**Background**

A start-up that fits out closed growing rooms for seedling nurseries needs an overhead gantry robot that waters and sprays the trays on both sides of an aisle. Its first growers sow this season, so the first machines must be in their rooms within months.

**Goals**

- Wet every tray from 390 to 3,850 mm each side of the aisle's middle, along 9.2 m of bench.
- Spray at 3 bar from 160 to 200 mm over the tray tops, set once for each crop. The tray tops lie 1,145 mm over the floor.
- Travel at up to 16 m/min. The lightest pass gives no more than 0.3 L/m², even within 10 % across a bench.
- Let the spray height vary by no more than 10 mm through sag.
- Stop within 100 mm from full speed.
- Ten machines a year, at about €25,000 each ex works with the track.

**Constraints**

- The room is 9.6 m wide and 14 m long. Lamps fill it from 2.0 m upward.
- The benches' aisle edges are part of the delivery: tops at 1,100 mm, centred 320 mm each side of the middle.
- The floor may be 10 mm high or low.
- Nothing carried in may be longer than 5 m. The travelling part weighs 320 kg at most, dry.
- Supply: 230 V single phase, 450 W; water at 5 bar, 30 L/min.
- Wet greenhouse air and spray; IP55.
- A person leaning on or lifting the machine with 500 N must not take it off its track.
- The room is shut and empty while the machine runs. Turning parts over the aisle are guarded to ISO 13857.
- The maker builds horticultural equipment. It has welding, sheet-metal, sawing, machining and coating shops, and regular suppliers of castings, mouldings, extrusions, galvanising, drives and controls.

# The design

**1. Where it runs**

The lamps rule out a ceiling rail. Wheels on the two bench edges would stand only 640 mm apart. At 320 kg the machine resists tipping with 3,139 N × 0.32 m = 1,004 N m, while 500 N at a tray's far edge, 3.53 m further out, gives 1,765 N m. So the boom spans the room on a rail at each side wall, 8,560 mm apart.

The rails are 60 × 100 × 2 mm tubes in S355 on strutted legs every 2,480 mm. Their feet stand on nuts, 12 mm up or down, and are grouted once true. A 3 mm plate welded inside each rail end carries the running face where a wheel crosses a joint.

**2. Spanning 8.56 m with little sag**

I size the span with all 320 kg at mid-span. A single 150 × 100 × 4 mm steel tube would sag WL³/48EI = 32 mm and weigh 15 kg/m. Two welded lattices, 800 mm apart over their outer faces and 490 mm high, have chords 450 mm apart. They give I ≈ 38.8 × 10⁶ mm⁴ and 5.0 mm, with about 6 kg/m of chord.

The top chords are 50 × 30 × 1.5 mm and the low ones 30 × 30 × 1.5 mm, in S235. Each carries 6,718 N m / 0.45 m / 2 = 7.5 kN. That is 56 MPa at the low chord's drilled section of 134 mm², against a yield of 235 MPa.

**3. Getting it through the door**

The boom divides into a 766 mm centre frame and two wings of about 4 m. They meet on 8 mm S355 flanges with four M8 bolts each. Bending of the flanges adds stress beside them: I estimate 90 MPa at the low chord's weld, still to be tested.

A smooth 150 × 50 mm aluminium tube on the front of each wing hides the turning shaft and ties the wing tip to the lattice. At 4,399 mm it is the longest rigid piece.

**4. Pulling both ends together**

- Rolling at a coefficient of 0.03 takes 94 N, starting at 0.3 m/s² takes 96 N, and the supply chain about 40 N: 230 N in all.
- A 0.25 kW motor gives 1.7 N m × 30 × 0.6 = 30.6 N m after its worm reducer, taken as 30 N m, or 480 N at the 125 mm wheels.
- 16 m/min needs about 1,220 rpm, or 44 Hz from the inverter.

A motor on each carriage would need two inverters and could rack the boom if one failed. One gearmotor in the middle costs less. It turns a 25 mm cross shaft and two 40 × 2 mm aluminium line shafts. If one side took all 30 N m, its line shaft would twist by 3.1 mm at the tyre.

A chain on each carriage drives both wheels. At 250 kg, 480 N then needs a friction of 0.20 on a wet rail; with two driven wheels it would need 0.39.

**5. Staying on the track**

Four side rollers embrace the left rail, 1,704 mm apart, with 1 mm of play on each side. The right carriage floats sideways, so the gauge need not be exact. Two rollers under each rail, 1.5 mm clear, stop a carriage from lifting.

**6. An even dose**

- Ten 110° fans to a wing, 330 mm apart, give 1.2 L/min each. An off-centre tip at each end fills the tray edges.
- Both wings draw 25.7 L/min. At 16 m/min over 6.92 m of tray that is 0.23 L/m².
- Each bar hangs from three slotted sliders and is set by hand with six nuts. A motor for a setting made once per crop is not worth its price. The tips range from 141 to 221 mm over the trays.
- Cross beams prop the hangers against the rear chord, so that the bar cannot twist the front one.

**7. Water and power over 10.4 m of travel**

Hanging loops would sweep the trays and drip on them. Hose and supply cable therefore lie in an energy chain, in a trough outside the right rail. It is fixed near the middle of the track, which keeps it to 7.9 m. The two front trough bays stand 48 mm higher, so that the upper run glides from the lower run onto their floor.

From the right carriage both lines follow the wing to the centre. There the water passes a ball valve, filter, regulator and two solenoid valves. Fifteen glands in the control box's back wall take the cables; those for the tip sensors run along the top braces.

**8. Stopping, and what a hand can reach**

Stopping in 100 mm takes 0.267² / 0.2 = 0.36 m/s², or 114 N. The motor's 4 N m spring brake can give far more. Limit switches trip 100 mm before the rubber buffers. Stop buttons face both ways and act on a safety relay.

Fixed tubes close in the shafts to 549 mm each side of the middle; the aisle ends at 295 mm.

**Making ten a year without moulds or dies**

- Lattice and feet: S235 tube, sawn, jig-drilled, welded, powder coated. Closed tubes get vents, plugged afterwards.
- Track and bench edges: sawn tube and laser-cut plate, galvanised after welding, with holes for the zinc.
- Carriages: 60 × 120 × 3 mm tube with milled windows; laser-cut S355 roller plates.
- Front tubes: 6063 stock, sawn and drilled; too long for our powder oven, so wet painted.
- Spray bars and hangers: 6063 tube and 5052 sheet, welded; PVC pipe.
- Line shafts and the tubes that guard the shafts: sawn 6063.
- Hoods, chain guards and troughs: 5052 sheet, laser cut and mostly folded. The trough is too deep to fold in one, so its walls are welded on.
- Cross and stub shafts, axles and pins: turned 303 stainless. Wheel hubs: turned 6061.
- Rollers, idlers and manifold: machined acetal. A mould for 80 rollers a year would not pay.
- Bought: gearmotor, couplings, chains, bearings, tyres, energy chain, nozzles, valves, sensors and all electrics.

**Assembly and service**

1. Set up bench edges, rail legs, rails and troughs; level and grout.
2. Fit shaft, gearmotor, guards, water group and box to the centre frame.
3. Stand it on its parking feet. On the two under the front cross member alone it would tip backward, and blocks can slip or be forgotten, so two more are welded under the rear chord, their soles level with the front ones.
4. Bolt on each wing, slide in its line shaft, then bolt on its carriage.
5. Lift the gantry onto the rails; fit rollers, sensors and tow arm.
6. Fit hoods, control gear, front tubes and front plate; connect, flush and test every stop.

For service, a coupling guard slides outward once two nuts are undone, and hand holes open the wing tips.

**Check against the brief**

None of the changes called for in this text is in the model yet; all of them hold up its release.

- Tray width: met; the end tips stand at 375 and 3,840 mm and their fans reach past both edges.
- Bench length: met, 10.2 m between limit switches.
- Spray height: met, 141 to 221 mm.
- 3 bar at the tips: to be tested.
- Speed: met, 16 m/min at 44 Hz.
- Lightest pass: met, 0.23 L/m². Evenness: missed, and to be tested once the tips stand closer. At the lowest setting the fans are 403 mm wide on a 330 mm pitch, which is little overlap. Such fans thin out toward their edges, so tips of 0.6 L/min must stand 165 mm apart, with the end tips matched to them and the ties between the two lattices moved clear of tips and spray. Little room is left for those ties, so their new place must be checked at every setting.
- Sag: 5.0 mm in the boom and 2.8 mm in a rail with half the machine at mid-bay, 7.8 mm; to be confirmed by measurement.
- Stopping distance: to be tested.
- Price: not costed. One gearmotor, stock tube, hand-set bars and no moulds or dies serve it.
- First machines within months: not shown. No moulds or dies have to be waited for, but the open changes, the welding and drilling jigs, the tests and the suppliers' delivery times must be put into a schedule before a date is promised.
- Room: met; about 9.0 m wide and 12.9 m long, top at about 1,760 mm.
- Bench edges: met, 1,100 mm high at ±320 mm.
- Floor: met, 12 mm each way. The bench edges' legs, struts and braces stand on the same levelling nuts as the rail legs. Fixed flat to a floor that is 10 mm high, the edges would foul the centre feet, which pass only 6 mm over them once boom and rails have sagged.
- Longest item: met, 4.4 m; the energy chain is carried in coiled.
- Travelling mass: about 250 kg as a round estimate, to be weighed.
- Power: to be measured. Travel takes 230 N × 0.267 m/s / 0.6 = 102 W at the motor's shaft, and the 24 V circuit 2.5 A, or 60 W.
- Water: met, 25.7 L/min.
- IP55: to be tested; motor and box are rated higher.
- 500 N: to be tested; rollers hold the boom sideways and against lifting.
- Guarding over the aisle: met. The motor's fan turns 14 mm behind its cowl's slots. At 7 mm wide they would ask for 20 mm, so the gearmotor is ordered with slots of 6 mm at most, which ask for 10 mm. They let less air through, and the motor's cooling is to be tested.

Trade-offs I accept:

- Beyond 549 mm the line shafts turn bare, and the ultrasonic obstacle sensors are not safety rated. Both rely on the shut room, which nothing enforces yet. A switch on its door must cut the machine's supply, and the start and reset buttons must move outside, where the whole room can be seen; their links to the PLC and the safety relay have to be worked out.
- Nobody may stand on the frame. Somebody reaching for a lamp will, so its tubes must be worked out for a person's weight and thickened where they fall short.
- The centre feet pass 7 mm from the trays' inner edge, so trays must not overhang.
- The troughs must be lined up to the tow arm within 4 mm.

design.py (build123d, millimetres) builds the pieces and their assembly, and ends with product, the parts list, where each made piece names the folder of its shop programs. Its other words: bodies: what moves as one, the first standing still; joins: how the copies of a body hold; joints: a tree, each at 0 in the pose drawn; stops: copies that meet at the end of a range; couples: gears, screws, belts and cables; springs: their two ends; cables: drawn only; order: each copy with the way it comes from, and how far; show: about six seconds of the product at work; stands: false if it is held, hung or bolted down; mounted: what a wall, door or bench holds; yearly: how many are made in a year; spec: the ratings, loads, sizes and flows of such a product; drives: what moves each axis; tools: tool points with their payload. Part 1 of 6:

FILE: design.py
"""Greenhouse gantry robot: a lattice spray boom that spans two seedling benches and travels on a rail at each side wall."""
from functools import cache
from math import asin, atan2, cos, degrees, pi, radians, sin, tan

from build123d import *


X, Y, Z = Vector(1, 0, 0), Vector(0, 1, 0), Vector(0, 0, 1)
SIDES = (1, -1)  # right, left
FACES = (-1, 1)  # front, rear
PITCH = {4: 0.7, 5: 0.8, 6: 1, 8: 1.25, 10: 1.5, 12: 1.75}  # ISO 261 coarse threads
CLEAR = {4: 4.5, 5: 5.5, 6: 6.6, 8: 9, 10: 11, 12: 13.5}  # ISO 273 medium
CLOSE = {8: 8.5, 12: 12.5}  # holes that locate
WIDE = {5: 6.5, 6: 8, 8: 10, 10: 12}  # holes that meet a weldment or lie across a bend
WASHERS = {6: (6.4, 12, 1.6), 8: (8.4, 16, 1.6), 10: (10.5, 20, 2), 12: (13, 24, 2.5)}  # ISO 7089
CLINCH = {4: (5.4, 7.9, 2), 6: (8.7, 11, 4)}  # shank, body and height of self-clinching nuts
G1, G_HALF, G_QUARTER = (33.25, 2.309), (20.96, 1.814), (13.16, 1.337)  # ISO 228 diameter and pitch
WELD_NUT = (11, 18.5, 7)  # ISO 21670 M6: flats, flange and height
RIVET_NUT = (8, 11, 14)  # thread, shank and length as set
EDGE_BREAK = 0.25  # brushed onto the cut edges of pieces that are too large to tumble
VENT, ZINC_VENT = 4, 12
SLEEVE, SLEEVE_HOLE = {6: (10, 1.5), 8: (12, 1.5)}, {6: 10.2, 8: 12.2}  # welded in where a bolt crosses a tube

# Bench edges along the aisle, on which the middle of the boom is set down; the rest of each bench is left out. A tube is (width, depth, wall).
BEAM, BEAM_X, BEAM_TOP, JOINT_GAP = (50, 50, 1.5), 320, 1100, 2
BAY, BAYS = 2600, 4
END_BAY = 650
JOINT_BOLT, PLUG_D = 50, 26
LEG, PLATE_T = (50, 50, 1.5), 6
HEAD_PLATE, FOOT_PLATE, ANCHOR_Y, ANCHOR_SLOT = (50, 130), (60, 130), 45, 12
LEVEL, ANCHOR_HEIGHT, ANCHOR_NUT = 25, 60, (18, 26, 12)  # all feet stand on nuts, 12 up or down, and are grouted once bench edges and rails are true
CLEAT, CLEAT_PAIRS, CLEAT_SPREAD, CLEAT_LENGTH = (16, 8, 1.5), 7, 160, 54
STRUT, STRUT_Z, STRUT_ANGLE, STRUT_HOLE, STRUT_END = (40, 4), 990, 35, 20, 40
BRACE, BRACE_STRAP, BRACE_Z, BRACE_ANGLE = (12, 4), (28, 75), 520, 20
LEG_SOCKET, SOCKET_HEIGHT = (55, 55, 2), 50
TRAY_START, TRAY_END = 390, 3850  # the trays lie between the parking feet
BEAM_Z, BEAM_UNDER, LAST_JOINT = BEAM_TOP - BEAM[1] / 2, BEAM_TOP - BEAM[1], BAY * BAYS / 2
LEG_FOOT = LEVEL + PLATE_T
STRUT_RUN = (STRUT_Z - STRUT_HOLE - LEVEL) * tan(radians(STRUT_ANGLE))  # down to its levelling nut under the bench
BRACE_RUN = (BRACE_Z - LEG_FOOT) / tan(radians(BRACE_ANGLE))
JOINT_YS = [k * BAY - LAST_JOINT for k in range(BAYS + 1)]
LEG_YS = [-LAST_JOINT - END_BAY, *JOINT_YS]
CLEAT_YS = [k * BAY / CLEAT_PAIRS + f * CLEAT_SPREAD / 2 for k in range(CLEAT_PAIRS + 1) for f in FACES][1:-1]

# Track
RAIL, RAIL_X, RAIL_TOP, RAIL_BAY, RAIL_BAYS = (60, 100, 2), 4280, 1140, 2480, 5
TRACK_Y = 710  # the middle of the track
RAIL_LEG, RAIL_LEG_X, RAIL_STRUT, RAIL_STRUT_Z = (40, 40, 1.5), 4303, (20, 20, 1.5), 880
RAIL_SEAT, RAIL_BOLT_X = (44, 130), 4295
END_PLATE_T, END_PLATE_PLAY, END_PLATE_RECESS, END_PLATE_CORNER, END_PLATE_VENT = 3, 1, 4, 10, 32
STOP, STOP_HEIGHT, STOP_Y, BUFFER, BUFFER_UP = (50, 50, 3), 45, 6159, (40, 30, 28), 22
FLAG_X, FLAG_TOP, FLAG_REACH, FLAG_LENGTH, OVERRUN = 4296, 1010, 90, 200, 100
TROUGH, TROUGH_LIP, TROUGH_X, TROUGH_Z, TROUGH_SCREW = (92, 102, 1.5), (20, 30), 4550, 815, (20, 10)  # the lip is (length, angle)
RISER, GLIDE, RAISED_BAYS = (20, 20, 2), 48, 2
FEED_D, FEED_R, FEED_Y, FEED_SPARE = 44, 150, 330, 1400  # energy chain; the spare length lets it rise from its lowered end into the loop
FEED_LIFT = 115  # from the trough's floor to the underside of the moving end, which runs in the flare of the lips
FEED_SLOPE, FEED_EXIT = 10, 30  # angles of the upper run where it leaves the lower one, and of hose and cable over the trough's lip
INLET_AT, PLUG_AT, TRACK_EARTH = (-9, 170), (17, 255), (24, 200)
RAIL_UNDER, RAIL_IN, RAIL_OUT = RAIL_TOP - RAIL[1], RAIL_X - RAIL[0] / 2, RAIL_X + RAIL[0] / 2
RAIL_Z, RAIL_LEG_OUT = RAIL_TOP - RAIL[1] / 2, RAIL_LEG_X + RAIL_LEG[0] / 2
RAIL_YS = [TRACK_Y + (k - RAIL_BAYS / 2) * RAIL_BAY for k in range(RAIL_BAYS + 1)]
FEED_JOINT, TROUGH_FLOOR = RAIL_YS[RAISED_BAYS], TROUGH_Z + TROUGH[2]
RAIL_STRUT_LENGTH = (RAIL_STRUT_Z - LEG_FOOT) / cos(radians(STRUT_ANGLE))
RAIL_STRUT_RUN = RAIL_STRUT_LENGTH * sin(radians(STRUT_ANGLE)) + RAIL_LEG[0] / 2

# End carriages and travel drive
BOGIE, BOGIE_LENGTH, BOGIE_X, BOGIE_Y, BOGIE_Z = (60, 120, 3), 1800, RAIL_X, 430, 1214
WHEELBASE, WHEEL_D, RIM_D, TYRE_W = 1660, 125, 100, 24
TREAD_SQUEEZE = 0.5  # tyres flatten on the rail under their load
WHEEL_SLOT, CHAIN_WINDOW, WINDOW_R = (-3, 26.5, 120), (-24, 22, 70), 7  # from x, to x, and how far from the end or the shaft
CAP_T, CAP_LIP, CAP_SCREW, SWEEP_GAP = 4, (46, 34), (12, 20), 4
PAD, PAD_HOLE, PAD_Z, PAD_SPACER, GUIDE_Y, KEEPER_Y = (90, 30, 10), 30, 1175, 12, 852, 700
CROSS_Y, CROSS_END, CROSS_TIE_X, CLIP_X, PANEL_BOLTS = 150, 365, 255, 228, (-80, 10, 190)
BEARING, HUB_SEAT, AXLE_SEAT = (15, 32, 9), 31.98, 15.01  # stainless 6002-2RS, in N7 and on k6
HUB_W, HUB_BORE, HUB_SHOULDER_D, HUB_SPIGOT_D, HUB_CIRCLE, HUB_THREAD = 48, 28, 54, 38, 46, 11
AXLE_LENGTH, AXLE_COLLAR_D, AXLE_THREAD = 52.6, 19, 15  # shims fill the rest of the tube, which EN 10219 leaves 52.8 to 55.2 wide
CHAIN_PITCH, ROLLER_D, CHAIN_INSIDE, CHAIN_W, LINK_H = 12.7, 8.51, 7.75, 15, 11.8  # ISO 606 08B-1
TEETH, TOOTH_W, TIP_D, SEAT_R, FLANK_ANGLE, CHAIN_X = 17, 7, 74, 4.4, 28, -14
IDLER_D, IDLER_BODY_D, IDLER_Z = 48, 40, 1230
TAKE_UP, LET_OUT = 24, 3  # both idlers slide toward the middle, and take up four pitches of chain
WEAR_STRIP, STRIP_TAB, STRIP_SCREW = (20, 1720, 4), (20, 45), (8, 25)
GUIDE_D, GUIDE_W, GUIDE_PLAY, ROLLER_BORE, ROLLER_LIP_D, ROLLER_BEAD_D = 90, 26, 1, 31.92, 27, 31.4
PIN_COLLAR, PIN_SHOULDER, PIN_STUD, PIN_FLATS, PIN_FLAT_LENGTH, PIN_RELIEF = (25, 7), (20, 8.5), 28, 22, 5.5, (9.4, 4)
PIN_THREAD, PIN_SHORT, PIN_WASHER = 13, 0.3, (8.4, 24, 2)  # ISO 7093
PIVOT_CLIP = (8, 16, 1)  # DIN 6799: groove, outside, thickness
GUIDE_T, GUIDE_R, SIDE_ROLLER_Z, KEEPER_GAP = 8, 15, 1121, 1.5
SHAFT_D, SHAFT_LENGTH, SHAFT_Z, SHAFT_PLAY, STUB_ENDS = 25, 710, 1377, 0.02, (-110, 75)
LINE_SHAFT, COUPLING, COUPLING_SEAT, SPIGOT, SHAFT_PIN = (40, 2), (55, 78), 30, 44, 8
SHAFT_PIN_LENGTH, SHAFT_PIN_WALL, SHAFT_PIN_SLOT, SHAFT_PIN_LEAD = 45, 1.5, 1, (7.5, 2)  # ISO 8752; the lead is (diameter, length)
KEY, KEY_DEPTH, END_KEY, MID_KEY = (8, 7), 4, 20, 63  # DIN 6885 A
SPROCKET_HUB = (52, 28)
BEARING_PLATE, BEARING_LAP, BEARING_HOLES, HOUSING_HEIGHT = (160, 172, 4), 24, 99, 27
GUARD_T, GUARD_TOP, GUARD_FOOT, GUARD_SCREW = 1.5, 1424, 112, 98
SHAFT_GUARD, GUARD_FLANGE, COUPLING_GUARD = (55, 2), (110, 3), (70, 3)
GUARD_GAP, GUARD_REACH, KEY_HOLE = 2, 120, 8  # ISO 13857 table 4: gaps at the ends, reach from the mouth to the spring pin, hole for a hex key
GUARD_STRAP, STRAP_R, STRAP_BENDS, STRAP_STUD = (50, 5), 8, (50, 110), 20
WORM_OFFSET, MOTOR_Y, REDUCER_HALF, REDUCER_CIRCLE, REDUCER_PILOT = 50, 80, 43, 85, 70  # size 50 reducer
ARM_T, ARM_REACH, ARM_SLOT, BUSH = 4, 100, 8, (20, 12)
AXLE_Z = RAIL_TOP + WHEEL_D / 2 - TREAD_SQUEEZE
BOGIE_TOP, BOGIE_IN, BOGIE_OUT = BOGIE_Z + BOGIE[1] / 2, BOGIE_X - BOGIE[0] / 2, BOGIE_X + BOGIE[0] / 2
AXLE_SHIM = (BOGIE[0] - AXLE_LENGTH) / 2 - BOGIE[2]
SPACER_FACE = BOGIE_OUT + PAD[2] + PAD_SPACER
PITCH_R = CHAIN_PITCH / 2 / sin(pi / TEETH)
IDLER_R = (IDLER_D + ROLLER_D) / 2
IDLER_Y = PITCH_R + IDLER_R
IDLER_SLOT_Y = IDLER_Y - (TAKE_UP - LET_OUT) / 2
ROLLER_MID = PIN_SHOULDER[1] + BEARING[2]
GUIDE_REACH = RAIL_OUT - BOGIE_OUT + GUIDE_PLAY + GUIDE_D / 2 - PAD[2]
LIFT_ROLLER_Z = RAIL_UNDER - GUIDE_D / 2 - KEEPER_GAP
SPROCKET_KEY, STUB_KEY, CROSS_KEY = CHAIN_X + (SPROCKET_HUB[1] - TOOTH_W) / 2, STUB_ENDS[0] + COUPLING_SEAT / 2, (SHAFT_LENGTH - COUPLING_SEAT) / 2
KEYWAYS, STUB_KEYWAYS = ((-CROSS_KEY, END_KEY), (0, MID_KEY), (CROSS_KEY, END_KEY)), ((STUB_KEY, END_KEY), (SPROCKET_KEY, END_KEY))
LINE_START, LINE_END = SHAFT_LENGTH / 2 + COUPLING[1] - COUPLING_SEAT, BOGIE_X + STUB_ENDS[0] - COUPLING[1] + COUPLING_SEAT
COUPLING_SCREW = COUPLING_SEAT / 2 - COUPLING[1]
TRAVEL = STOP_Y - STOP[1] / 2 - BUFFER[1] - BOGIE_LENGTH / 2 - CAP_T
TRAVEL_ENDS = [TRACK_Y - BOGIE_Y + f * TRAVEL for f in FACES]
BOGIE_ENDS, WHEEL_YS, GUIDE_YS, KEEPER_YS = ([BOGIE_Y + f * y for f in FACES] for y in (BOGIE_LENGTH / 2, WHEELBASE / 2, GUIDE_Y, KEEPER_Y))

# Measuring wheel and sensors on the left carriage, tow bar on the right one
BRACKET_T, BRACKET_R, SHELF_Z, SHELF_REACH = 4, 4, 1035, 55
SENSOR_X, LIMIT_Y, HOME_Y, SENSOR_GAP, SENSOR_THREAD = 4367, 110, 170, 4, (12, 1)
SENSOR_YS, MEASURING_D, MEASURING_RIM, MEASURING_W = (-LIMIT_Y, LIMIT_Y, HOME_Y), 300 / pi, 88, 12
MEASURING_Z, MEASURING_WINDOW = 1110, (94, 22)
ENCODER_ARM, ENCODER_ARM_Z, ENCODER_EARS, ENCODER_NOTCH = (30, 160, 12), 1083, 26, 12
PIVOT_Y, PIVOT_D, PIVOT_POST_D, PIVOT_PLAY, PIVOT_THREAD = 65, 10, 16, 0.08, 12
SPRING_Y, SPRING_D, SPRING_WIRE, SPRING_COILS, SPRING_FITTED, SPRING_FREE, SPRING_HOLE = -62, 10, 1, 8, 27, 34, 7.5
ENCODER_X, ENCODER_Y = RAIL_OUT + MEASURING_D / 2 - TREAD_SQUEEZE, 15
TOW_PAD_Y, TOW_T, FEED_BOLT, FEED_END = 298, 8, 35, (84, 60, 50)
FEED_CLAMP, CLAMP_HEIGHT, CLAMPED_HOSE, CLAMPED_LEAD = (180, 1170), 48, (20, 30), (-13, 9)

# Lattice
CHORD, LOW_CHORD, WEB, TIE, OUTRIGGER = (50, 30, 1.5), (30, 30, 1.5), (30, 20, 1.2), (20, 20, 1.2), (80, 30, 1.5)
BOOM_Z, BOOM_HEIGHT, BOOM_DEPTH = 1250, 490, 800
POST_X, CENTRE_END, CENTRE_TIE_X, END_POST_X, TIP_X = 340, 375, 290, 3920, 4400
FIRST_NODE, PANEL, PANELS, NODE_GAP, WEB_ANGLE = 390, 870, 4, 35, 42
STEEP_ANGLE, CENTRE_WEB_X, END_WEB_Y = 30, 33, 98
FLANGE, FLANGE_T, FLANGE_BOLTS = (80, 90), 8, [(a, b) for a in (45, 65) for b in (18, 75)]
STAY_XS, STAYS, STAY_DROP, STAY_LUG = (1685, 2635), ((25, 1.5), (42, 1.5)), 48, (50, 4)
STAY_EYE = 20
PLAN_NODES, PLAN_GAP, PLAN_ANGLE = (735, *STAY_XS, 3585), 55, 26
# Ties between the diagonals, clear of the spray fans: top node, its inner or outer side, drop
MID_TIES = ((1, 1, 363), (2, -1, 363))
VENT_AT, LOOM_Y = 60, -120
OUTRIGGER_Z, FOOT_LENGTH, MIDDLE_POST_Y = 1490, 130, 50
CENTRE_FOOT_X, CENTRE_FOOT_LENGTH, TOE_LENGTH = 338, 155, 157  # the soles pass 14 over the cleats, less the sag of boom and rails, and the toes beside them
FRAME_FOOT, FRAME_BOLT = (116, 30), 44
LABEL, LABEL_X, CORNER_LABEL, LABEL_T = (110, 44), 2165, (48, 44), 1
LOW_TOP, TOP_UNDER = BOOM_Z + LOW_CHORD[0], BOOM_Z + BOOM_HEIGHT - CHORD[0]
LOW_Z, TOP_Z, RISE = BOOM_Z + LOW_CHORD[0] / 2, TOP_UNDER + CHORD[0] / 2, TOP_UNDER - LOW_TOP
OUTER_Y = BOOM_DEPTH / 2
CHORD_Y, INNER_Y = OUTER_Y - CHORD[1] / 2, OUTER_Y - CHORD[1]
ROOT_X, WING_END = CENTRE_END + 2 * FLANGE_T, END_POST_X + CHORD[0] / 2
NODES = [FIRST_NODE + k * PANEL for k in range(PANELS + 1)]
WEB_RUN = RISE * tan(radians(WEB_ANGLE))
CROSS_Z, CROSS_TOP = LOW_TOP + CHORD[0] / 2, LOW_TOP + CHORD[0]
REAR_FOOT_LENGTH = CENTRE_FOOT_LENGTH - LOW_CHORD[0]  # from under the chord, to a sole level with the front ones
CENTRE_PLATE_X = CROSS_TIE_X + CHORD[0] / 2
SHAFT_GUARD_X, COUPLING_GUARD_X = REDUCER_HALF + ARM_T + GUARD_FLANGE[1], CENTRE_PLATE_X + BEARING_PLATE[2] + HOUSING_HEIGHT + GUARD_GAP
DROP_FOOT, LOOM_Z = BOGIE_TOP + 2 * PLATE_T, TOP_Z + TIE[1] / 2
BRACE_FEET = [(node + d * PLAN_GAP, d) for bay in zip(PLAN_NODES, PLAN_NODES[1:]) for node, d in zip(bay, (1, -1))]
LOOM_XS = [x + d * (INNER_Y + LOOM_Y) * tan(radians(PLAN_ANGLE)) for x, d in BRACE_FEET]
TOW_Z = TROUGH_FLOOR + FEED_LIFT + FEED_END[2] + LOW_CHORD[0] / 2
TOW_FACE, TOW_POST = SPACER_FACE + TOW_T, BOGIE_Z + PAD_HOLE - TOW_Z + LOW_CHORD[0] / 2
TOW_REACH = TROUGH_X - TOW_FACE - LOW_CHORD[0]
TOW_BAR = TOW_REACH + FEED_BOLT + 20

# Main beam: one tube from each tip to the splice behind the front plate, bolted to the lattice at every low node, at the end post and at the outrigger
MAIN_BEAM = (150, 50, 2.5)  # depth and wall
NODE_PLATE, SPLICE_PLATE = (100, 44, 112), (140, 94, 112)  # widths at foot and head, and height
NODE_BOLTS, SPLICE_BOLT, BEAM_SLOT = (55, 95), 25, 6
ANGLE_T, ANGLE_FOOT, ANGLE_BOLT = 4, 46, 30
SHOE_W, COLLAR, COLLAR_Z = 70, (100, 14), 1483
GUSSET_X, GUSSET_KNEE, GUSSET_TOP, GUSSET_ANGLE, GUSSET_BOLTS = 4288, 1470, 1545, 45, (4340, 4378)
MAIN_BEAM_TOP, NODE_T = LOW_TOP + MAIN_BEAM[0], (CHORD[1] - WEB[1]) / 2
LOW_NODES = [node + PANEL / 2 for node in NODES[:-1]]

# Front plate
PLATE_TOP_W, PLATE_BOTTOM_W, PLATE_H, FRONT_T, PLATE_Y, PLATE_LIP = 935, 655, 340, 3, 520, 22
PLATE_SCREWS = [(300, LOW_Z), (405, 1480), (440, 1565)]
SPACER_D, SPACER_THREAD, LUG_T = 14, 16, 3
SHIELD, SHIELD_X, SHIELD_Z, SHIELD_STUD = (350, 244, 1.5), 575, 1556, 95
SHORT_SPACER, LONG_SPACER = PLATE_Y - FRONT_T - OUTER_Y, PLATE_Y - FRONT_T - INNER_Y

# Spray bars
HANGERS = [(1210, 95), (2165, 140), (3095, 95)]  # place, and half the distance between its chord bolts
HANGER_T, HANGER_TOP, HANGER_BOTTOM, REAR_HANGER_W = 5, 1735, 1587, 40
HANGER_EDGES, HANGER_WINDOW = (-130, 124, 110), (-78, -24)  # inner edge, outer edge low and high; from and to
WIDE_HANGER_EDGES, WIDE_HANGER_WINDOW, WINDOW_ZS = (-165, 165, 165), (-120, 120), (1642, 1692)
CROSS_BEAM, CROSS_BEAM_Z, DOUBLER = (40, 30, 2), 1613, (-100, 270)  # width and wall
SHELF, SHELF_BOLT, SHELF_GAP = (30, 44), 28, 4
BAR_SETTING, CLAMP_X, CLAMP_Z = (-60, 20), 60, 1626  # set by hand in slots
CLAMP_STUD, STUD_HEAD, STUD_NECK = 25, (12.5, 1.8), (8.08, 3.5)
SLIDER_T, SLIDER_R, SLIDER_EAR, SLIDER_LAP = 3, 5, 28, 30
LIFT_BEAM, LIFT_BEAM_Z, NOZZLE_BAR, NOZZLE_BAR_Z = (40, 30, 1.5), 1550, (60, 30, 2), 1495
BAR_START, BAR_END, BAR_FRONT = 400, 3730, -306
NOZZLE_XS = [680 + 330 * k for k in range(10)]
EAR_X, EAR_W, EAR_H, STIRRUP_HALF, STIRRUP_T, STIRRUP_R, EAR_PILOT = 42, 34, 50, 75, 1.5, 12, 4.3
PIPE, PIPE_OUTLET, PIPE_DROP, PIPE_BACK, GROMMET_D = (25, 1.9), 10, 34, 10, 32  # ISO 1452 PVC-U
PIPE_START, TEE_X, TEE_GAP, TEE_TILT, PIPE_END, SADDLE_SCREW = 328, 430, 14, 20, 3880, 23
EDGE_NOZZLE_XS = (TRAY_START - 15, TRAY_END - 10)
CROSS_BEAM_XS, CROSS_BEAM_Y = [x - half for x, half in HANGERS], INNER_Y - HANGER_T - SHELF_GAP
BAR_Y, BAR_UNDER, BAR_TOP = BAR_FRONT + NOZZLE_BAR[1] / 2, NOZZLE_BAR_Z - NOZZLE_BAR[0] / 2, LIFT_BEAM_Z + LIFT_BEAM[0] / 2
PIPE_Y, PIPE_Z = BAR_Y + PIPE_BACK, BAR_UNDER - PIPE_DROP

# Wing tips
HOOD_T, HOOD_START, HOOD_TOP, HOOD_LOBE, HOOD_BOTTOM, SHIELD_TOP = 1.5, 3965, 1525, 1175, 1120, 1330
HOOD_BOLTS, HOOD_NOTCH = (3985, 4015, 4370), (4235, 4345, 1278)  # the notch straddles rail and bogie
HAND_HOLE_X, HAND_HOLE_Z, HAND_HOLE_D, HOLE_COVER, HOLE_CIRCLE, KNOB = 4150, 1250, 95, (150, 3), 122, (70, 36, 18)
CONDUIT, CONDUIT_Y, CONDUIT_Z, CONDUIT_START, CONDUIT_END = (40, 1.5), -335, 1558, 3835, 4390

# Water group
PANEL_T, PANEL_LEFT, PANEL_RIGHT, PANEL_STEP, PANEL_LIP = 4, -120, 215, 1420, 30
MAIN, MAIN_Z, STAND_OFF, SOCKET, NIPPLE, ELBOW = (32, 2.4), 1385, 40, 22, 64, 17
FILTER_L, BALL_VALVE_L, REGULATOR_L = 120, 110, 120
MANIFOLD, MANIFOLD_Z, MANIFOLD_R, GALLERY_UP, GALLERY_D = (250, 65, 80), 1615, 12, 47, 12
SEAT_X, OUTLET_X, TAP_X, PLUNGER_STROKE = 75, 88, 45, 5
PISTON_D, PISTON_ENDS = 22, (-25, -10)  # in the solenoid valves, from the cartridge's shoulder
PORT_THREAD, PORT_ROOM, RISER_D, TAP_D = 16, 22, 16, 5
MANIFOLD_SCREWS, MANIFOLD_THREAD = [(s * 50, z) for s in SIDES for z in (15, 65)], 16
HOSE_D, HOSE_STAND_OFF, HOSE_CLIP_XS = 25, 25, (600, 1200, 1800, 2400, 2950, 3500)
SEAL_CORD, SEAL_GROOVE = 2, (2.6, 1.6)  # O-rings: 20 % squeeze, 75 % fill
PANEL_BACK = -CROSS_Y - CHORD[1] / 2
WATER_Y = PANEL_BACK - PANEL_T - STAND_OFF
FILTER_X = ELBOW + NIPPLE - SOCKET + FILTER_L / 2
NIPPLE_XS = (ELBOW, FILTER_X + FILTER_L / 2 - SOCKET)
BALL_VALVE_X = NIPPLE_XS[1] + NIPPLE - SOCKET + BALL_VALVE_L / 2
REGULATOR_Z = MAIN_Z + ELBOW + NIPPLE - SOCKET + REGULATOR_L / 2
GALLERY_Z, MANIFOLD_TOP = MANIFOLD_Z + GALLERY_UP, MANIFOLD_Z + MANIFOLD[2]

# Electrics
RADIO, RADIO_X, RADIO_Z, RADIO_SCREWS, MOUNT_T = (110, 180, 80), -353, 1645, (90, 70), 4
STATION, STATION_Z, STATION_SCREW, STATION_T, BUTTON_X = (145, 84, 65), 1708, (45, 1678), 2, 20
RADIO_GLAND, RADIO_MODULE, STATION_GLANDS, FRONT_GLAND_UP, GLAND_SEAT = 30, (70, 110, 36), (-40, 0, 40), 30, 9
LAMP_D, LAMP_Y, LAMP_Z, LAMP_T = 124, -474, 1155, 5
SONAR, SONAR_X, SONAR_EYE, SONAR_SCREW = (70, 44, 30), 1875, (16, 6), 22  # obstacle sensors
CABINET, CABINET_Z, CABINET_BOLTS, BOX_BAR = (500, 300, 145), 1455, (280, 240), (720, 30, 6)
LID_SCREWS, CHASSIS, CHASSIS_SCREWS, CHASSIS_UP = (480, 280), (416, 260, 2), (396, 240), 12
GLAND_XS, GLAND_PITCH, GLAND_ROWS, GLAND_STRIP, GLAND_UP = (236, 220), 19, 10, 5, 50  # in the back wall
TERMINAL_X, ROW_YS, DIN_LENGTH, DIN_SCREW, RESET_Y = 158, (72, -58), 246, 100, 10
DIN_RAIL = (35, 7.5, 1)  # EN 60715
TERMINALS = (62, 118, 55)  # two strips of 20 double-level terminals a side
# Rail units: row, places from the middle toward the left, width, height, depth
UNITS = {"Breaker": (0, [-98], 36, 85, 65), "Brake relay": (0, [-66], 18, 85, 65), "Power supply": (0, [-12], 72, 90, 55),
         "Safety relay": (0, [46], 36, 95, 75), "Inverter": (1, [-80], 68, 128, 85), "PLC": (1, [19], 110, 100, 70)}
FRAME_EARTH, CHASSIS_EARTH, LID_STUD, STUD_LENGTH, LUG = 175, (-8, -121), (-60, -100), 10, (1, 18)
BOX_STUDS = [((0, 1.2 - CABINET[1] / 2, 110), Y), ((-FRAME_EARTH, -55, 0), -Z)]
CABINET_Y = OUTER_Y + BOX_BAR[2]
DIN_TOP = CHASSIS_UP + CHASSIS[2] + DIN_RAIL[1]


# ---------------------------------------------------------------- Features


def at(x=0, y=0, z=0, up=Z, along=None):
    """A place with its own z along up and its own x along along."""
    return Plane((x, y, z), x_dir=along or (Y if abs(up.X) > 0.99 else X), z_dir=up).location


def grid(size):
    return [(a * size[0] / 2, b * size[1] / 2) for a in SIDES for b in SIDES]


def circle_of(diameter, count, start=0):
    return [(diameter / 2 * cos(radians(start + 360 * k / count)), diameter / 2 * sin(radians(start + 360 * k / count))) for k in range(count)]


def rod(d, length, *starts, way=Z, mode=Mode.ADD):
    with Locations(*[at(*start, up=way) for start in starts]):
        Cylinder(d / 2, length, align=(Align.CENTER, Align.CENTER, Align.MIN), mode=mode)


def bore(d, depth, *starts, way=Z):
    rod(d, depth, *starts, way=way, mode=Mode.SUBTRACT)


def holes(d, *centres, way=Z):
    with Locations(*[at(*centre, up=way) for centre in centres]):
        Hole(d / 2)


def blind_threads(d, depth, *starts, way=Z):
    """Tapped holes, drilled three pitches deeper than the thread."""
    core, drilled = d - PITCH[d], depth + 3 * PITCH[d]
    bore(d, depth, *starts, way=way)
    bore(core, drilled, *starts, way=way)
    with Locations(*[at(*(Vector(start) + way * drilled), up=way) for start in starts]):
        Cone(core / 2, 0, 0.3 * core, align=(Align.CENTER, Align.CENTER, Align.MIN), mode=Mode.SUBTRACT)


def block(xs, ys, zs, mode=Mode.ADD):
    with Locations((min(xs), min(ys), min(zs))):
        Box(*(abs(b - a) for a, b in (xs, ys, zs)), align=Align.MIN, mode=mode)


def prism(sketch, start, end, plane=Plane.XY, mode=Mode.ADD):
    extrude(plane.offset(start) * sketch, amount=end - start, dir=plane.z_dir, mode=mode)


def slab(width, height, start, end, radius=3, centre=(0, 0), plane=Plane.XY, mode=Mode.ADD):
    with BuildSketch() as face:
        with Locations(centre):
            RectangleRounded(width, height, radius)
    prism(face.sketch, start, end, plane, mode)


def contour(corners, start, end, radius=0, plane=Plane.XY, mode=Mode.ADD):
    """A polygon with round corners; a corner's third number is a radius of its own."""
    with BuildSketch() as face:
        Polygon(*[corner[:2] for corner in corners], align=None)
        for x, y, r in [(*corner, radius)[:3] for corner in corners]:
            if r:
                fillet(face.vertices().sort_by_distance((x, y, 0))[0], r)
    prism(face.sketch, start, end, plane, mode)


def slots(width, travel, angle, centres, start, end, plane=Plane.XY, mode=Mode.SUBTRACT):
    with BuildSketch() as face:
        with Locations(*centres):
            SlotCenterToCenter(travel, width, rotation=angle)
    prism(face.sketch, start, end, plane, mode)


def hexagon(flats, start, end, mode=Mode.ADD):
    with BuildSketch() as face:
        RegularPolygon(flats / 2, 6, major_radius=False)
    prism(face.sketch, start, end, mode=mode)


def turned(*profile, mode=Mode.ADD):
    """A body of revolution about z through (diameter, z)."""
    with BuildSketch(Plane.XZ) as half:
        Polygon(*[(d / 2, z) for d, z in profile], align=None)
    revolve(half.sketch, Axis.Z, mode=mode)


def folded(t, radius, corners, start, end, plane):
    """Sheet folded at the corners; the metal lies to the left of the line."""
    points = [Vector(corner) for corner in corners]
    lefts = [Z.cross((b - a).normalized()) for a, b in zip(points, points[1:])]
    with BuildSketch() as section:
        with BuildLine():
            FilletPolyline(*[p + (a + b) * (t / 2 / (1 + a.dot(b))) for p, a, b in zip(points, [Vector(), *lefts], [*lefts, Vector()])], radius=radius + t / 2)
        trace(line_width=t)
    prism(section.sketch, start, end, plane)


def break_edges(part, wall, size=EDGE_BREAK):
    """Chamfers both sides of every cut in a sheet or tube but the bolt holes; with a size of 0 they stay as cut."""
    normals = {}
    for face in part.faces():
        for edge in face.edges():
            normals.setdefault(edge, []).append(face.normal_at(edge @ 0.5))
    sharp = [edge for edge, pair in normals.items() if pair[0].get_angle(pair[-1]) > 45 and abs(edge.length - wall) > 0.01]
    if size:
        chamfer([edge for edge in sharp if not edge.is_closed or edge.radius > CLEAR[10] / 2 + 0.1], size)


def box_tube(section, length, mitre=0, far=None):
    """Rectangular tube from z = 0; both ends are cut parallel, unless the far one has a mitre of its own."""
    width, depth, wall = section
    spare = width if mitre else 0
    slab(width, depth, -spare, length + spare, 2 * wall)
    slab(width - 2 * wall, depth - 2 * wall, -spare, length + spare, wall, mode=Mode.SUBTRACT)
    for z, angle, keep in ((0, mitre, Keep.TOP), (length, far or mitre, Keep.BOTTOM)) if mitre else ():
        split(bisect_by=Plane((0, 0, z), z_dir=(-sin(radians(angle)), 0, cos(radians(angle)))), keep=keep)


def round_tube(section, length):
    rod(section[0], length, (0, 0))
    bore(section[0] - 2 * section[1], length, (0, 0))


def strut(section, span, angle=0):
    """A tube welded between two parallel faces, with a vent that is plugged after coating."""
    length = span / cos(radians(angle))
    with BuildPart() as part:
        box_tube(section, length, angle)
        bore(VENT, section[0], (0, 0, VENT_AT), way=X)
    return part.part


def ring(inside, outside, length):
    with BuildPart() as part:
        round_tube((outside, (outside - inside) / 2), length)
    return part.part


# ---------------------------------------------------------------- Bench edges


def joint_bolts(bay):
    return [z - JOINT_GAP / 2 for z in (JOINT_BOLT, bay - JOINT_BOLT)]


def beam(bay, edge):
    """The aisle lies toward -x; the plugged holes let the nuts in."""
    with BuildPart() as part:
        box_tube(BEAM, bay - JOINT_GAP)
        bore(PLUG_D, BEAM[0], *[(0, 0, z) for z in joint_bolts(bay)], way=-X)
        bore(WIDE[8], BEAM[1], *[(0, 0, z) for z in joint_bolts(bay)], way=Y)
        break_edges(part, BEAM[2], edge)
    return part.part


def make_bench_beam(edge=EDGE_BREAK):
    return beam(BAY, edge)


def make_end_beam(edge=EDGE_BREAK):
    return beam(END_BAY, edge)


def make_cleat():
    with BuildPart() as part:
        box_tube(CLEAT, CLEAT_LENGTH)
    return part.part


def make_leg(edge=EDGE_BREAK):
    with BuildPart() as part:
        box_tube(LEG, BEAM_UNDER - PLATE_T - LEG_FOOT)
        holes(SLEEVE_HOLE[8], (0, 0, STRUT_Z - LEG_FOOT), way=X)
        holes(SLEEVE_HOLE[8], (0, 0, BRACE_Z - LEG_FOOT), way=Y)
        break_edges(part, LEG[2], edge)
    return part.part


def make_leg_socket():
    with BuildPart() as part:
        box_tube(LEG_SOCKET, SOCKET_HEIGHT)
    return part.part


def sleeve(bolt, length):
    with BuildPart() as part:
        round_tube(SLEEVE[bolt], length)
    return part.part


def make_leg_sleeve():
    return sleeve(8, LEG[0])


def make_head_plate():
    """Its two close slots line up the tube ends that meet on it."""
    with BuildPart() as part:
        slab(*HEAD_PLATE, 0, PLATE_T)
        slots(CLOSE[8], 6, 90, [(0, f * JOINT_BOLT) for f in FACES], 0, PLATE_T)
        holes(ZINC_VENT, (0, 0))
    return part.part


def make_foot_plate():
    with BuildPart() as part:
        slab(*FOOT_PLATE, 0, PLATE_T, 8)
        slots(CLEAR[12], ANCHOR_SLOT, 0, [(0, f * ANCHOR_Y) for f in FACES], 0, PLATE_T)
        holes(ZINC_VENT, (0, 0))
    return part.part


def make_leg_brace(edge=EDGE_BREAK):
    """Runs along x from its bolt; the slanted end is welded to a foot plate."""
    (width, t), (strap_w, strap), length = BRACE, BRACE_STRAP, BRACE_RUN / cos(radians(BRACE_ANGLE))
    slant, head = width / 2 / tan(radians(BRACE_ANGLE)), [(-strap_w / 2, strap_w / 2), (strap - strap_w, strap_w / 2), (strap, width / 2)]
    with BuildPart() as part:
        contour([*[(x, -y) for x, y in head], (length - slant, -width / 2, 0), (length, 0, 0), (length, width / 2), *head[::-1]], -t / 2, t / 2, 3)
        holes(CLEAR[8], (0, 0))
        break_edges(part, t, edge)
    return part.part


def make_leg_strut(edge=EDGE_BREAK):
    """From the leg down to its levelling nut under the bench."""
    (width, t), knee = STRUT, STRUT_Z - STRUT_HOLE
    with BuildPart() as part:
        folded(t, 2 * t, [(0, knee + STRUT_END), (0, knee), (STRUT_RUN, LEVEL), (STRUT_RUN + STRUT_END, LEVEL)], -width / 2, width / 2, Plane.XZ)
        bore(WIDE[8], t, (0, 0, STRUT_Z), way=X)
        bore(CLEAR[12], t, (STRUT_RUN + STRUT_HOLE, 0, LEVEL))
        break_edges(part, t, edge)
    return part.part


# ---------------------------------------------------------------- Track


def make_rail():
    """Its top and both sides are running faces; +y is the underside."""
    with BuildPart() as part:
        box_tube(RAIL, RAIL_BAY - JOINT_GAP)
        bore(CLOSE[8], RAIL[1], *[(RAIL_BOLT_X - RAIL_X, 0, z) for z in joint_bolts(RAIL_BAY)], way=Y)
        break_edges(part, RAIL[2])
    return part.part


def make_rail_end_plate():
    """Carries the running face where a wheel crosses a joint; its hole and cut corners let the zinc through."""
    with BuildSketch() as face:
        Rectangle(*(side - 2 * RAIL[2] - END_PLATE_PLAY for side in RAIL[:2]))
        chamfer(face.vertices(), END_PLATE_CORNER)
    with BuildPart() as part:
        prism(face.sketch, -END_PLATE_T, 0)
        holes(END_PLATE_VENT, (0, 0))
    return part.part


def make_rail_leg():
    with BuildPart() as part:
        box_tube(RAIL_LEG, RAIL_UNDER - PLATE_T - LEG_FOOT)
    return part.part


def make_rail_seat():
    """Carries the outer half of two rail ends, and leaves the inner half to the anti-lift rollers."""
    with BuildPart() as part:
        slab(*RAIL_SEAT, 0, PLATE_T)
        slots(CLOSE[8], 6, 90, [(RAIL_BOLT_X - RAIL_LEG_X, f * JOINT_BOLT) for f in FACES], 0, PLATE_T)
        holes(ZINC_VENT, (0, 0))
    return part.part


def make_rail_strut():
    """From a foot plate of its own up against the leg."""
    with BuildPart() as part:
        box_tube(RAIL_STRUT, RAIL_STRUT_LENGTH, STRUT_ANGLE, STRUT_ANGLE - 90)
        bore(ZINC_VENT, RAIL_STRUT[1], (0, 0, RAIL_STRUT_LENGTH - 2 * ZINC_VENT), way=Y)
    return part.part


def make_stop_post():
    with BuildPart() as part:
        box_tube(STOP, STOP_HEIGHT)
        bore(CLEAR[10], STOP[0], (0, 0, BUFFER_UP), way=X)
        bore(ZINC_VENT, STOP[0], (0, 0, ZINC_VENT), way=-X)
    return part.part


def make_switch_flag():
    """Hangs under the rail; the blade reaches the limit sensor one overrun before the buffers."""
    under = FLAG_TOP - BRACKET_T - RAIL_UNDER
    with BuildPart() as part:
        folded(BRACKET_T, BRACKET_R, [(0, 0), (0, under), (FLAG_REACH, under)], -FLAG_LENGTH / 2, FLAG_LENGTH / 2, Plane.XZ)
    return part.part


def make_trough_arm(edge=EDGE_BREAK):
    middle = TROUGH_X - RAIL_LEG_OUT
    with BuildPart() as part:
        box_tube(RAIL_LEG, middle + TROUGH[0] / 2)
        bore(CLEAR[6], RAIL_LEG[0], *[(0, f * TROUGH_SCREW[1], middle - f * TROUGH_SCREW[0]) for f in FACES], way=X)
        bore(ZINC_VENT, RAIL_LEG[0], (0, 0, ZINC_VENT), way=-X)
        break_edges(part, RAIL_LEG[2], edge)
    return part.part


def make_trough_riser():
    with BuildPart() as part:
        box_tube(RISER, GLIDE)
    return part.part


def make_trough(edge=EDGE_BREAK):
    """The floor. The holes take the energy chain's fixed end in one bay, and drain the others."""
    (width, _, t), half = TROUGH, (RAIL_BAY - JOINT_GAP) / 2
    with BuildPart() as part:
        block((t - width / 2, width / 2 - t), (-half, half), (0, t))
        slots(CLEAR[6], 2, 90, [(-f * TROUGH_SCREW[0], f * (RAIL_BAY / 2 - TROUGH_SCREW[1])) for f in FACES], 0, t)
        for d, (x, y) in ((34, INLET_AT), (20.5, PLUG_AT), (CLEAR[6], TRACK_EARTH), *[(CLEAR[6], (s * FEED_BOLT, FEED_Y)) for s in SIDES]):
            holes(d, (x, y - RAIL_BAY / 2))
        break_edges(part, t, edge)
    return part.part


def trough_wall(height, edge):
    """Reaches the top of the gliding upper run, with a lip that leads it in; stitch welded on, as the trough is too deep to fold in one."""
    (width, _, t), (lip, angle), half = TROUGH, TROUGH_LIP, (RAIL_BAY - JOINT_GAP) / 2
    with BuildPart() as part:
        folded(t, t, [(width / 2, 0), (width / 2, height), (width / 2 + lip * sin(radians(angle)), height + lip * cos(radians(angle)))], -half, half, Plane.XZ)
        break_edges(part, t, edge)
    return part.part


def make_trough_wall(edge=EDGE_BREAK):
    return trough_wall(TROUGH[1], edge)


def make_low_trough_wall(edge=EDGE_BREAK):
    """On a raised floor its lip is level with the others, so that the moving end meets no step."""
    return trough_wall(TROUGH[1] - GLIDE, edge)


# ---------------------------------------------------------------- End carriages and travel drive


def bogie_tube(side, inner_pads, outer_holes, edge):
    """Lies along y with the aisle toward -x and the stub shaft over the origin; the left one is turned half round, so its y runs forward."""
    width, height, wall = BOGIE
    ends = sorted(side * y for y in BOGIE_ENDS)
    with BuildPart() as part:
        slab(height, width, *ends, 2 * wall, plane=Plane.ZX)
        slab(height - 2 * wall, width - 2 * wall, *ends, wall, plane=Plane.ZX, mode=Mode.SUBTRACT)
        x0, x1, y = CHAIN_WINDOW
        slab(x1 - x0, 2 * y, 0, height, WINDOW_R, ((x0 + x1) / 2, 0), mode=Mode.SUBTRACT)
        holes(CLOSE[8], *[(0, side * y, AXLE_Z - BOGIE_Z) for y in WHEEL_YS], way=X)
        slots(CLOSE[8], TAKE_UP + LET_OUT, 0, [(f * IDLER_SLOT_Y, IDLER_Z - BOGIE_Z) for f in FACES], -width, width, Plane.YZ)
        for way, spots in ((X, outer_holes), (-X, pad_holes(inner_pads))):
            bore(CLEAR[10], width, *[(0, side * y, z) for y, z in spots], way=way)
        bore(CLEAR[6], height, *[(s * CAP_SCREW[0], end - f * CAP_SCREW[1]) for s in SIDES for f, end in zip(FACES, ends)], *[(0, f * GUARD_SCREW) for f in FACES])
        bore(CLEAR[6], height, *[(STRIP_SCREW[0], f * STRIP_SCREW[1]) for f in FACES], way=-Z)
        break_edges(part, wall, edge)
        x0, x1, y = WHEEL_SLOT
        for end in ends:
            slab(x1 - x0, 2 * y, -height, 0, WINDOW_R, ((x0 + x1) / 2, end), mode=Mode.SUBTRACT)
    return part.part


def pad_holes(ys):
    return [(y + f * PAD_HOLE, PAD_Z - BOGIE_Z) for y in ys for f in FACES]


def make_right_bogie_tube(edge=EDGE_BREAK):
    return bogie_tube(1, KEEPER_YS, [(TOW_PAD_Y, s * PAD_HOLE) for s in SIDES], edge)


def make_left_bogie_tube(edge=EDGE_BREAK):
    return bogie_tube(-1, KEEPER_YS + GUIDE_YS, pad_holes([0, *GUIDE_YS]), edge)


def make_bogie_cap():
    """The lip is screwed up under the tube's top wall; the face bears on the tube's end, and sweeps the rail ahead of the tyre."""
    half, top, sweep = BOGIE[0] / 2, -CAP_T - BRACKET_R - 2, RAIL_TOP + SWEEP_GAP - BOGIE_TOP + BOGIE[2]
    with BuildPart() as part:
        folded(CAP_T, BRACKET_R, [(CAP_T, 2 * top), (CAP_T, 0), (-CAP_LIP[1], 0)], -CAP_LIP[0] / 2, CAP_LIP[0] / 2, Plane.YZ)
        contour([(half, top), (-half, top), (-half, sweep), (half, sweep)], -CAP_T, 0, 4, Plane.XZ)
        holes(CLINCH[6][0], *[(s * CAP_SCREW[0], -CAP_SCREW[1]) for s in SIDES])
    return part.part

def make_wear_strip():
    """Carries the chain's lower run from sprocket to sprocket; it is held under the chain window only, and is free to swell."""
    (width, length, t), (reach, tab) = WEAR_STRIP, STRIP_TAB
    front, rear = ([(CHAIN_X - width / 2, BOGIE_Y + f * length / 2), (CHAIN_X + width / 2, BOGIE_Y + f * length / 2), (CHAIN_X + width / 2, f * tab), (reach, f * tab)] for f in FACES)
    with BuildPart() as part:
        contour([*front, *rear[::-1]], 0, t, 4)
        holes(CLEAR[6], *[(STRIP_SCREW[0], f * STRIP_SCREW[1]) for f in FACES])
    return part.part


def make_cross_member():
    with BuildPart() as part:
        box_tube(CHORD, 2 * CROSS_END)
        holes(SLEEVE_HOLE[6], *[(0, 0, CROSS_END + x) for x in PANEL_BOLTS], way=Y)
    return part.part


def pad(t, hole):
    with BuildPart() as part:
        slab(*PAD[:2], 0, t)
        holes(hole, *[(s * PAD_HOLE, 0) for s in SIDES])
    return part.part


def make_pad():
    return pad(PAD[2], 10)


def make_pad_spacer():
    return pad(PAD_SPACER, CLEAR[10])


def make_bearing_plate():
    """The shaft is lowered into the slot with its bearings on."""
    width, height, t = BEARING_PLATE
    with BuildPart() as part:
        slab(width, height, 0, t, centre=(0, BOGIE_TOP - BEARING_LAP + height / 2 - SHAFT_Z))
        slots(SHAFT_D + 5, height, 90, [(0, height / 2)], 0, t)
        holes(WIDE[10], *[(s * BEARING_HOLES / 2, 0) for s in SIDES])
    return part.part


def make_chain_guard(edge=EDGE_BREAK):
    """A hat that closes the room between the two bearing plates."""
    half, t = BOGIE[0] / 2 - 1, GUARD_T
    side = [(BEARING_PLATE[0] / 2 - t, GUARD_TOP - BOGIE_TOP), (BEARING_PLATE[0] / 2 - t, 0), (GUARD_FOOT, 0)]
    with BuildPart() as part:
        folded(t, t, [*[(-y, z) for y, z in side[::-1]], *side], -half, half, Plane.YZ)
        holes(WIDE[6], *[(0, f * GUARD_SCREW) for f in FACES])
        break_edges(part, t, edge)
    return part.part


def make_wheel_hub():
    end, seat, face = HUB_W / 2, HUB_W / 2 - BEARING[2], CHAIN_X + TOOTH_W / 2
    with BuildPart() as part:
        turned((BEARING[1] + 1, -end), (HUB_SPIGOT_D - 1, -end), (HUB_SPIGOT_D, 0.5 - end), (HUB_SPIGOT_D, face), (HUB_SHOULDER_D, face),
               (HUB_SHOULDER_D, end - TYRE_W), (RIM_D - 2, end - TYRE_W), (RIM_D, end - TYRE_W + 1), (RIM_D, end - 1), (RIM_D - 2, end),
               (BEARING[1] + 1, end), (HUB_SEAT, end - 0.5), (HUB_SEAT, seat), (HUB_BORE, seat), (HUB_BORE, -seat), (HUB_SEAT, -seat), (HUB_SEAT, 0.5 - end))
        blind_threads(4, HUB_THREAD, *[(x, y, face) for x, y in circle_of(HUB_CIRCLE, 4)])
    return part.part


def make_wheel_axle():
    end, collar, d = AXLE_LENGTH / 2, HUB_W / 2 - BEARING[2], AXLE_SEAT
    with BuildPart() as part:
        turned((0, 0), (AXLE_COLLAR_D, 0), (AXLE_COLLAR_D, collar), (d, collar), (d, end - 0.5), (d - 1, end), (0, end))
        blind_threads(8, AXLE_THREAD, (0, 0, end), way=-Z)
        mirror(about=Plane.XY)
    return part.part


def make_axle_spacer():
    return ring(BEARING[0] + 0.2, AXLE_COLLAR_D + 1, (AXLE_LENGTH - HUB_W) / 2 - 0.05)


def sprocket_teeth():
    """08B teeth, with a roller seat on +y."""
    with BuildSketch() as gap:
        flank = Y.rotate(Axis.Z, -FLANK_ANGLE)
        foot = Vector(flank.Y, -flank.X) * SEAT_R
        top = foot + flank * CHAIN_PITCH
        with BuildLine():
            ThreePointArc((-foot.X, foot.Y), (0, -SEAT_R), foot)
            Polyline(foot, top, (-top.X, top.Y), (-foot.X, foot.Y))
        make_face()
    with BuildSketch() as wheel:
        Circle(TIP_D / 2)
        with PolarLocations(PITCH_R, TEETH, start_angle=90):
            add(gap.sketch, rotation=-90, mode=Mode.SUBTRACT)
    prism(wheel.sketch, -TOOTH_W / 2, TOOTH_W / 2)


def make_wheel_sprocket():
    with BuildPart() as part:
        sprocket_teeth()
        holes(HUB_SPIGOT_D + 0.1, (0, 0))
        holes(CLEAR[4], *circle_of(HUB_CIRCLE, 4))
    return part.part


def make_guide_roller():
    """Two 6002 snap in past a bead and stop on a lip."""
    half, face = BEARING[2], GUIDE_W / 2
    with BuildPart() as part:
        Cylinder(GUIDE_D / 2, GUIDE_W)
        chamfer(part.edges().filter_by(GeomType.CIRCLE), 1)
        turned((0, -face), (ROLLER_LIP_D, -face), (ROLLER_LIP_D, -half), (ROLLER_BORE, -half), (ROLLER_BORE, half + 0.1),
               (ROLLER_BEAD_D, half + 0.1), (ROLLER_BEAD_D, face - 2), (ROLLER_BEAD_D + 1, face), (0, face), mode=Mode.SUBTRACT)
    return part.part


def make_idler():
    """A drum with a 6002 in each end; the land runs on the chain's rollers, between its plates."""
    end, seat, near, far = HUB_W / 2, HUB_W / 2 - BEARING[2], CHAIN_X - TOOTH_W / 2, CHAIN_X + TOOTH_W / 2
    with BuildPart() as part:
        turned((BEARING[1] + 1, -end), (IDLER_BODY_D, -end), (IDLER_BODY_D, near), (IDLER_D, near), (IDLER_D, far), (IDLER_BODY_D, far), (IDLER_BODY_D, end),
               (BEARING[1] + 1, end), (ROLLER_BORE, end - 0.5), (ROLLER_BORE, seat), (HUB_BORE, seat), (HUB_BORE, -seat), (ROLLER_BORE, -seat), (ROLLER_BORE, 0.5 - end))
    return part.part


def make_roller_pin():
    """The seat ends short of its two bearings, so that the end screw clamps their inner rings."""
    (collar_d, collar), (shoulder_d, shoulder), (relief_d, relief), d = PIN_COLLAR, PIN_SHOULDER, PIN_RELIEF, AXLE_SEAT
    end = shoulder + 2 * BEARING[2] - PIN_SHORT
    with BuildPart() as part:
        turned((0, -PIN_STUD), (9.6, -PIN_STUD), (12, 1.2 - PIN_STUD), (12, -relief), (relief_d, -relief), (relief_d, 0), (collar_d, 0), (collar_d, collar),
               (shoulder_d, collar), (shoulder_d, shoulder), (d, shoulder), (d, end - 0.5), (d - 1, end), (0, end))
        blind_threads(8, PIN_THREAD, (0, 0, end), way=-Z)
        for s in SIDES:
            block((-collar_d, collar_d), (s * PIN_FLATS / 2, s * collar_d), (0, PIN_FLAT_LENGTH), Mode.SUBTRACT)
    return part.part


def make_guide_plate():
    """An angle whose tab carries a side roller."""
    tab, half = SIDE_ROLLER_Z + ROLLER_MID - PAD_Z, PAD[0] / 2
    with BuildPart() as part:
        folded(GUIDE_T, GUIDE_R, [(0, 23), (0, tab), (GUIDE_REACH + 22, tab)], -half, half, Plane.XZ)
        fillet(part.edges().filter_by(Axis.X).group_by(Axis.Z)[-1] + part.edges().filter_by(Axis.Z).group_by(Axis.X)[-1], 8)
        bore(CLEAR[10], GUIDE_T, *[(0, s * PAD_HOLE, 0) for s in SIDES], way=X)
        bore(CLOSE[12], GUIDE_T, (GUIDE_REACH, 0, tab))
    return part.part


def make_keeper_plate():
    """Carries an anti-lift roller under the rail's inner edge, and leaves the carriage 8 of side float each way."""
    lift, half, rim = LIFT_ROLLER_Z - PAD_Z, PAD[0] / 2, 20
    with BuildPart() as part:
        contour([(half, -15), (half, 15), (-half, 15), (-half, -15), (-rim, -40), (-rim, lift - rim), (rim, lift - rim), (rim, -40)], 0, GUIDE_T, 8, Plane.YZ)
        bore(CLEAR[10], GUIDE_T, *[(0, s * PAD_HOLE, 0) for s in SIDES], way=X)
        slots(CLOSE[12], 4, 90, [(0, lift)], 0, GUIDE_T, Plane.YZ)
    return part.part


def keyed_shaft(start, end, keyways):
    d = SHAFT_D - SHAFT_PLAY
    with BuildPart() as part:
        turned((0, start), (d - 2, start), (d, start + 1), (d, end - 1), (d - 2, end), (0, end))
        for z, length in keyways:
            slots(KEY[0], length - KEY[0], 0, [(z, 0)], SHAFT_D / 2 - KEY_DEPTH, SHAFT_D, Plane.ZX)
    return part.part


def make_cross_shaft():
    return keyed_shaft(-SHAFT_LENGTH / 2, SHAFT_LENGTH / 2, KEYWAYS)


def make_stub_shaft():
    return keyed_shaft(*STUB_ENDS, STUB_KEYWAYS)


def make_line_shaft():
    """Drives both carriages from the middle, so that the gantry runs square."""
    length = LINE_END - LINE_START
    with BuildPart() as part:
        round_tube(LINE_SHAFT, length)
        holes(SHAFT_PIN, (0, 0, SPIGOT / 2), (0, 0, length - SPIGOT / 2), way=Y)
    return part.part


def make_shaft_guard():
    """Closes in the cross shaft from the reducer to its bearing plate."""
    with BuildPart() as part:
        round_tube(SHAFT_GUARD, CENTRE_PLATE_X - GUARD_GAP - SHAFT_GUARD_X)
    return part.part


def reducer_ring(inside, t):
    with BuildPart() as part:
        rod(GUARD_FLANGE[0], t, (0, 0))
        holes(inside, (0, 0))
        holes(CLEAR[8], *circle_of(REDUCER_CIRCLE, 4, 45))
    return part.part


def make_guard_flange():
    return reducer_ring(SHAFT_GUARD[0] - 2 * SHAFT_GUARD[1], GUARD_FLANGE[1])


def make_guard_ring():
    """Lies round the reducer's left pilot, as the torque arm does round the right one."""
    return reducer_ring(REDUCER_PILOT + 0.5, ARM_T)


def make_coupling_guard():
    """Closes in the bearing's collar, the coupling and its spring pin; the hole lets a key reach the coupling's set screw."""
    coupling = LINE_START - COUPLING_GUARD_X
    with BuildPart() as part:
        round_tube(COUPLING_GUARD, coupling + (SPIGOT + SHAFT_PIN) / 2 + GUARD_REACH)
        bore(KEY_HOLE, COUPLING_GUARD[0], (0, 0, coupling + COUPLING_SCREW), way=X)
    return part.part


def make_guard_strap(edge=EDGE_BREAK):
    """Bridges the cross members under a coupling guard; its slots open toward the reducer, so that with the nuts undone the guard slides out along the line shaft."""
    (width, t), (crown, knee), end, top = GUARD_STRAP, STRAP_BENDS, CROSS_Y + CHORD[1] / 2, SHAFT_Z - COUPLING_GUARD[0] / 2 - CROSS_TOP
    side = [(crown, top - t), (knee, 0), (end, 0)]
    with BuildPart() as part:
        folded(t, STRAP_R, [*[(-y, z) for y, z in side[::-1]], *side], -width / 2, width / 2, Plane.YZ)
        fillet(part.edges().filter_by(Axis.Z).group_by(Axis.Y)[0] + part.edges().filter_by(Axis.Z).group_by(Axis.Y)[-1], 3)
        slots(WIDE[8], width, 0, [(-width / 2, f * CROSS_Y) for f in FACES], 0, t)
        break_edges(part, t, edge)
    return part.part
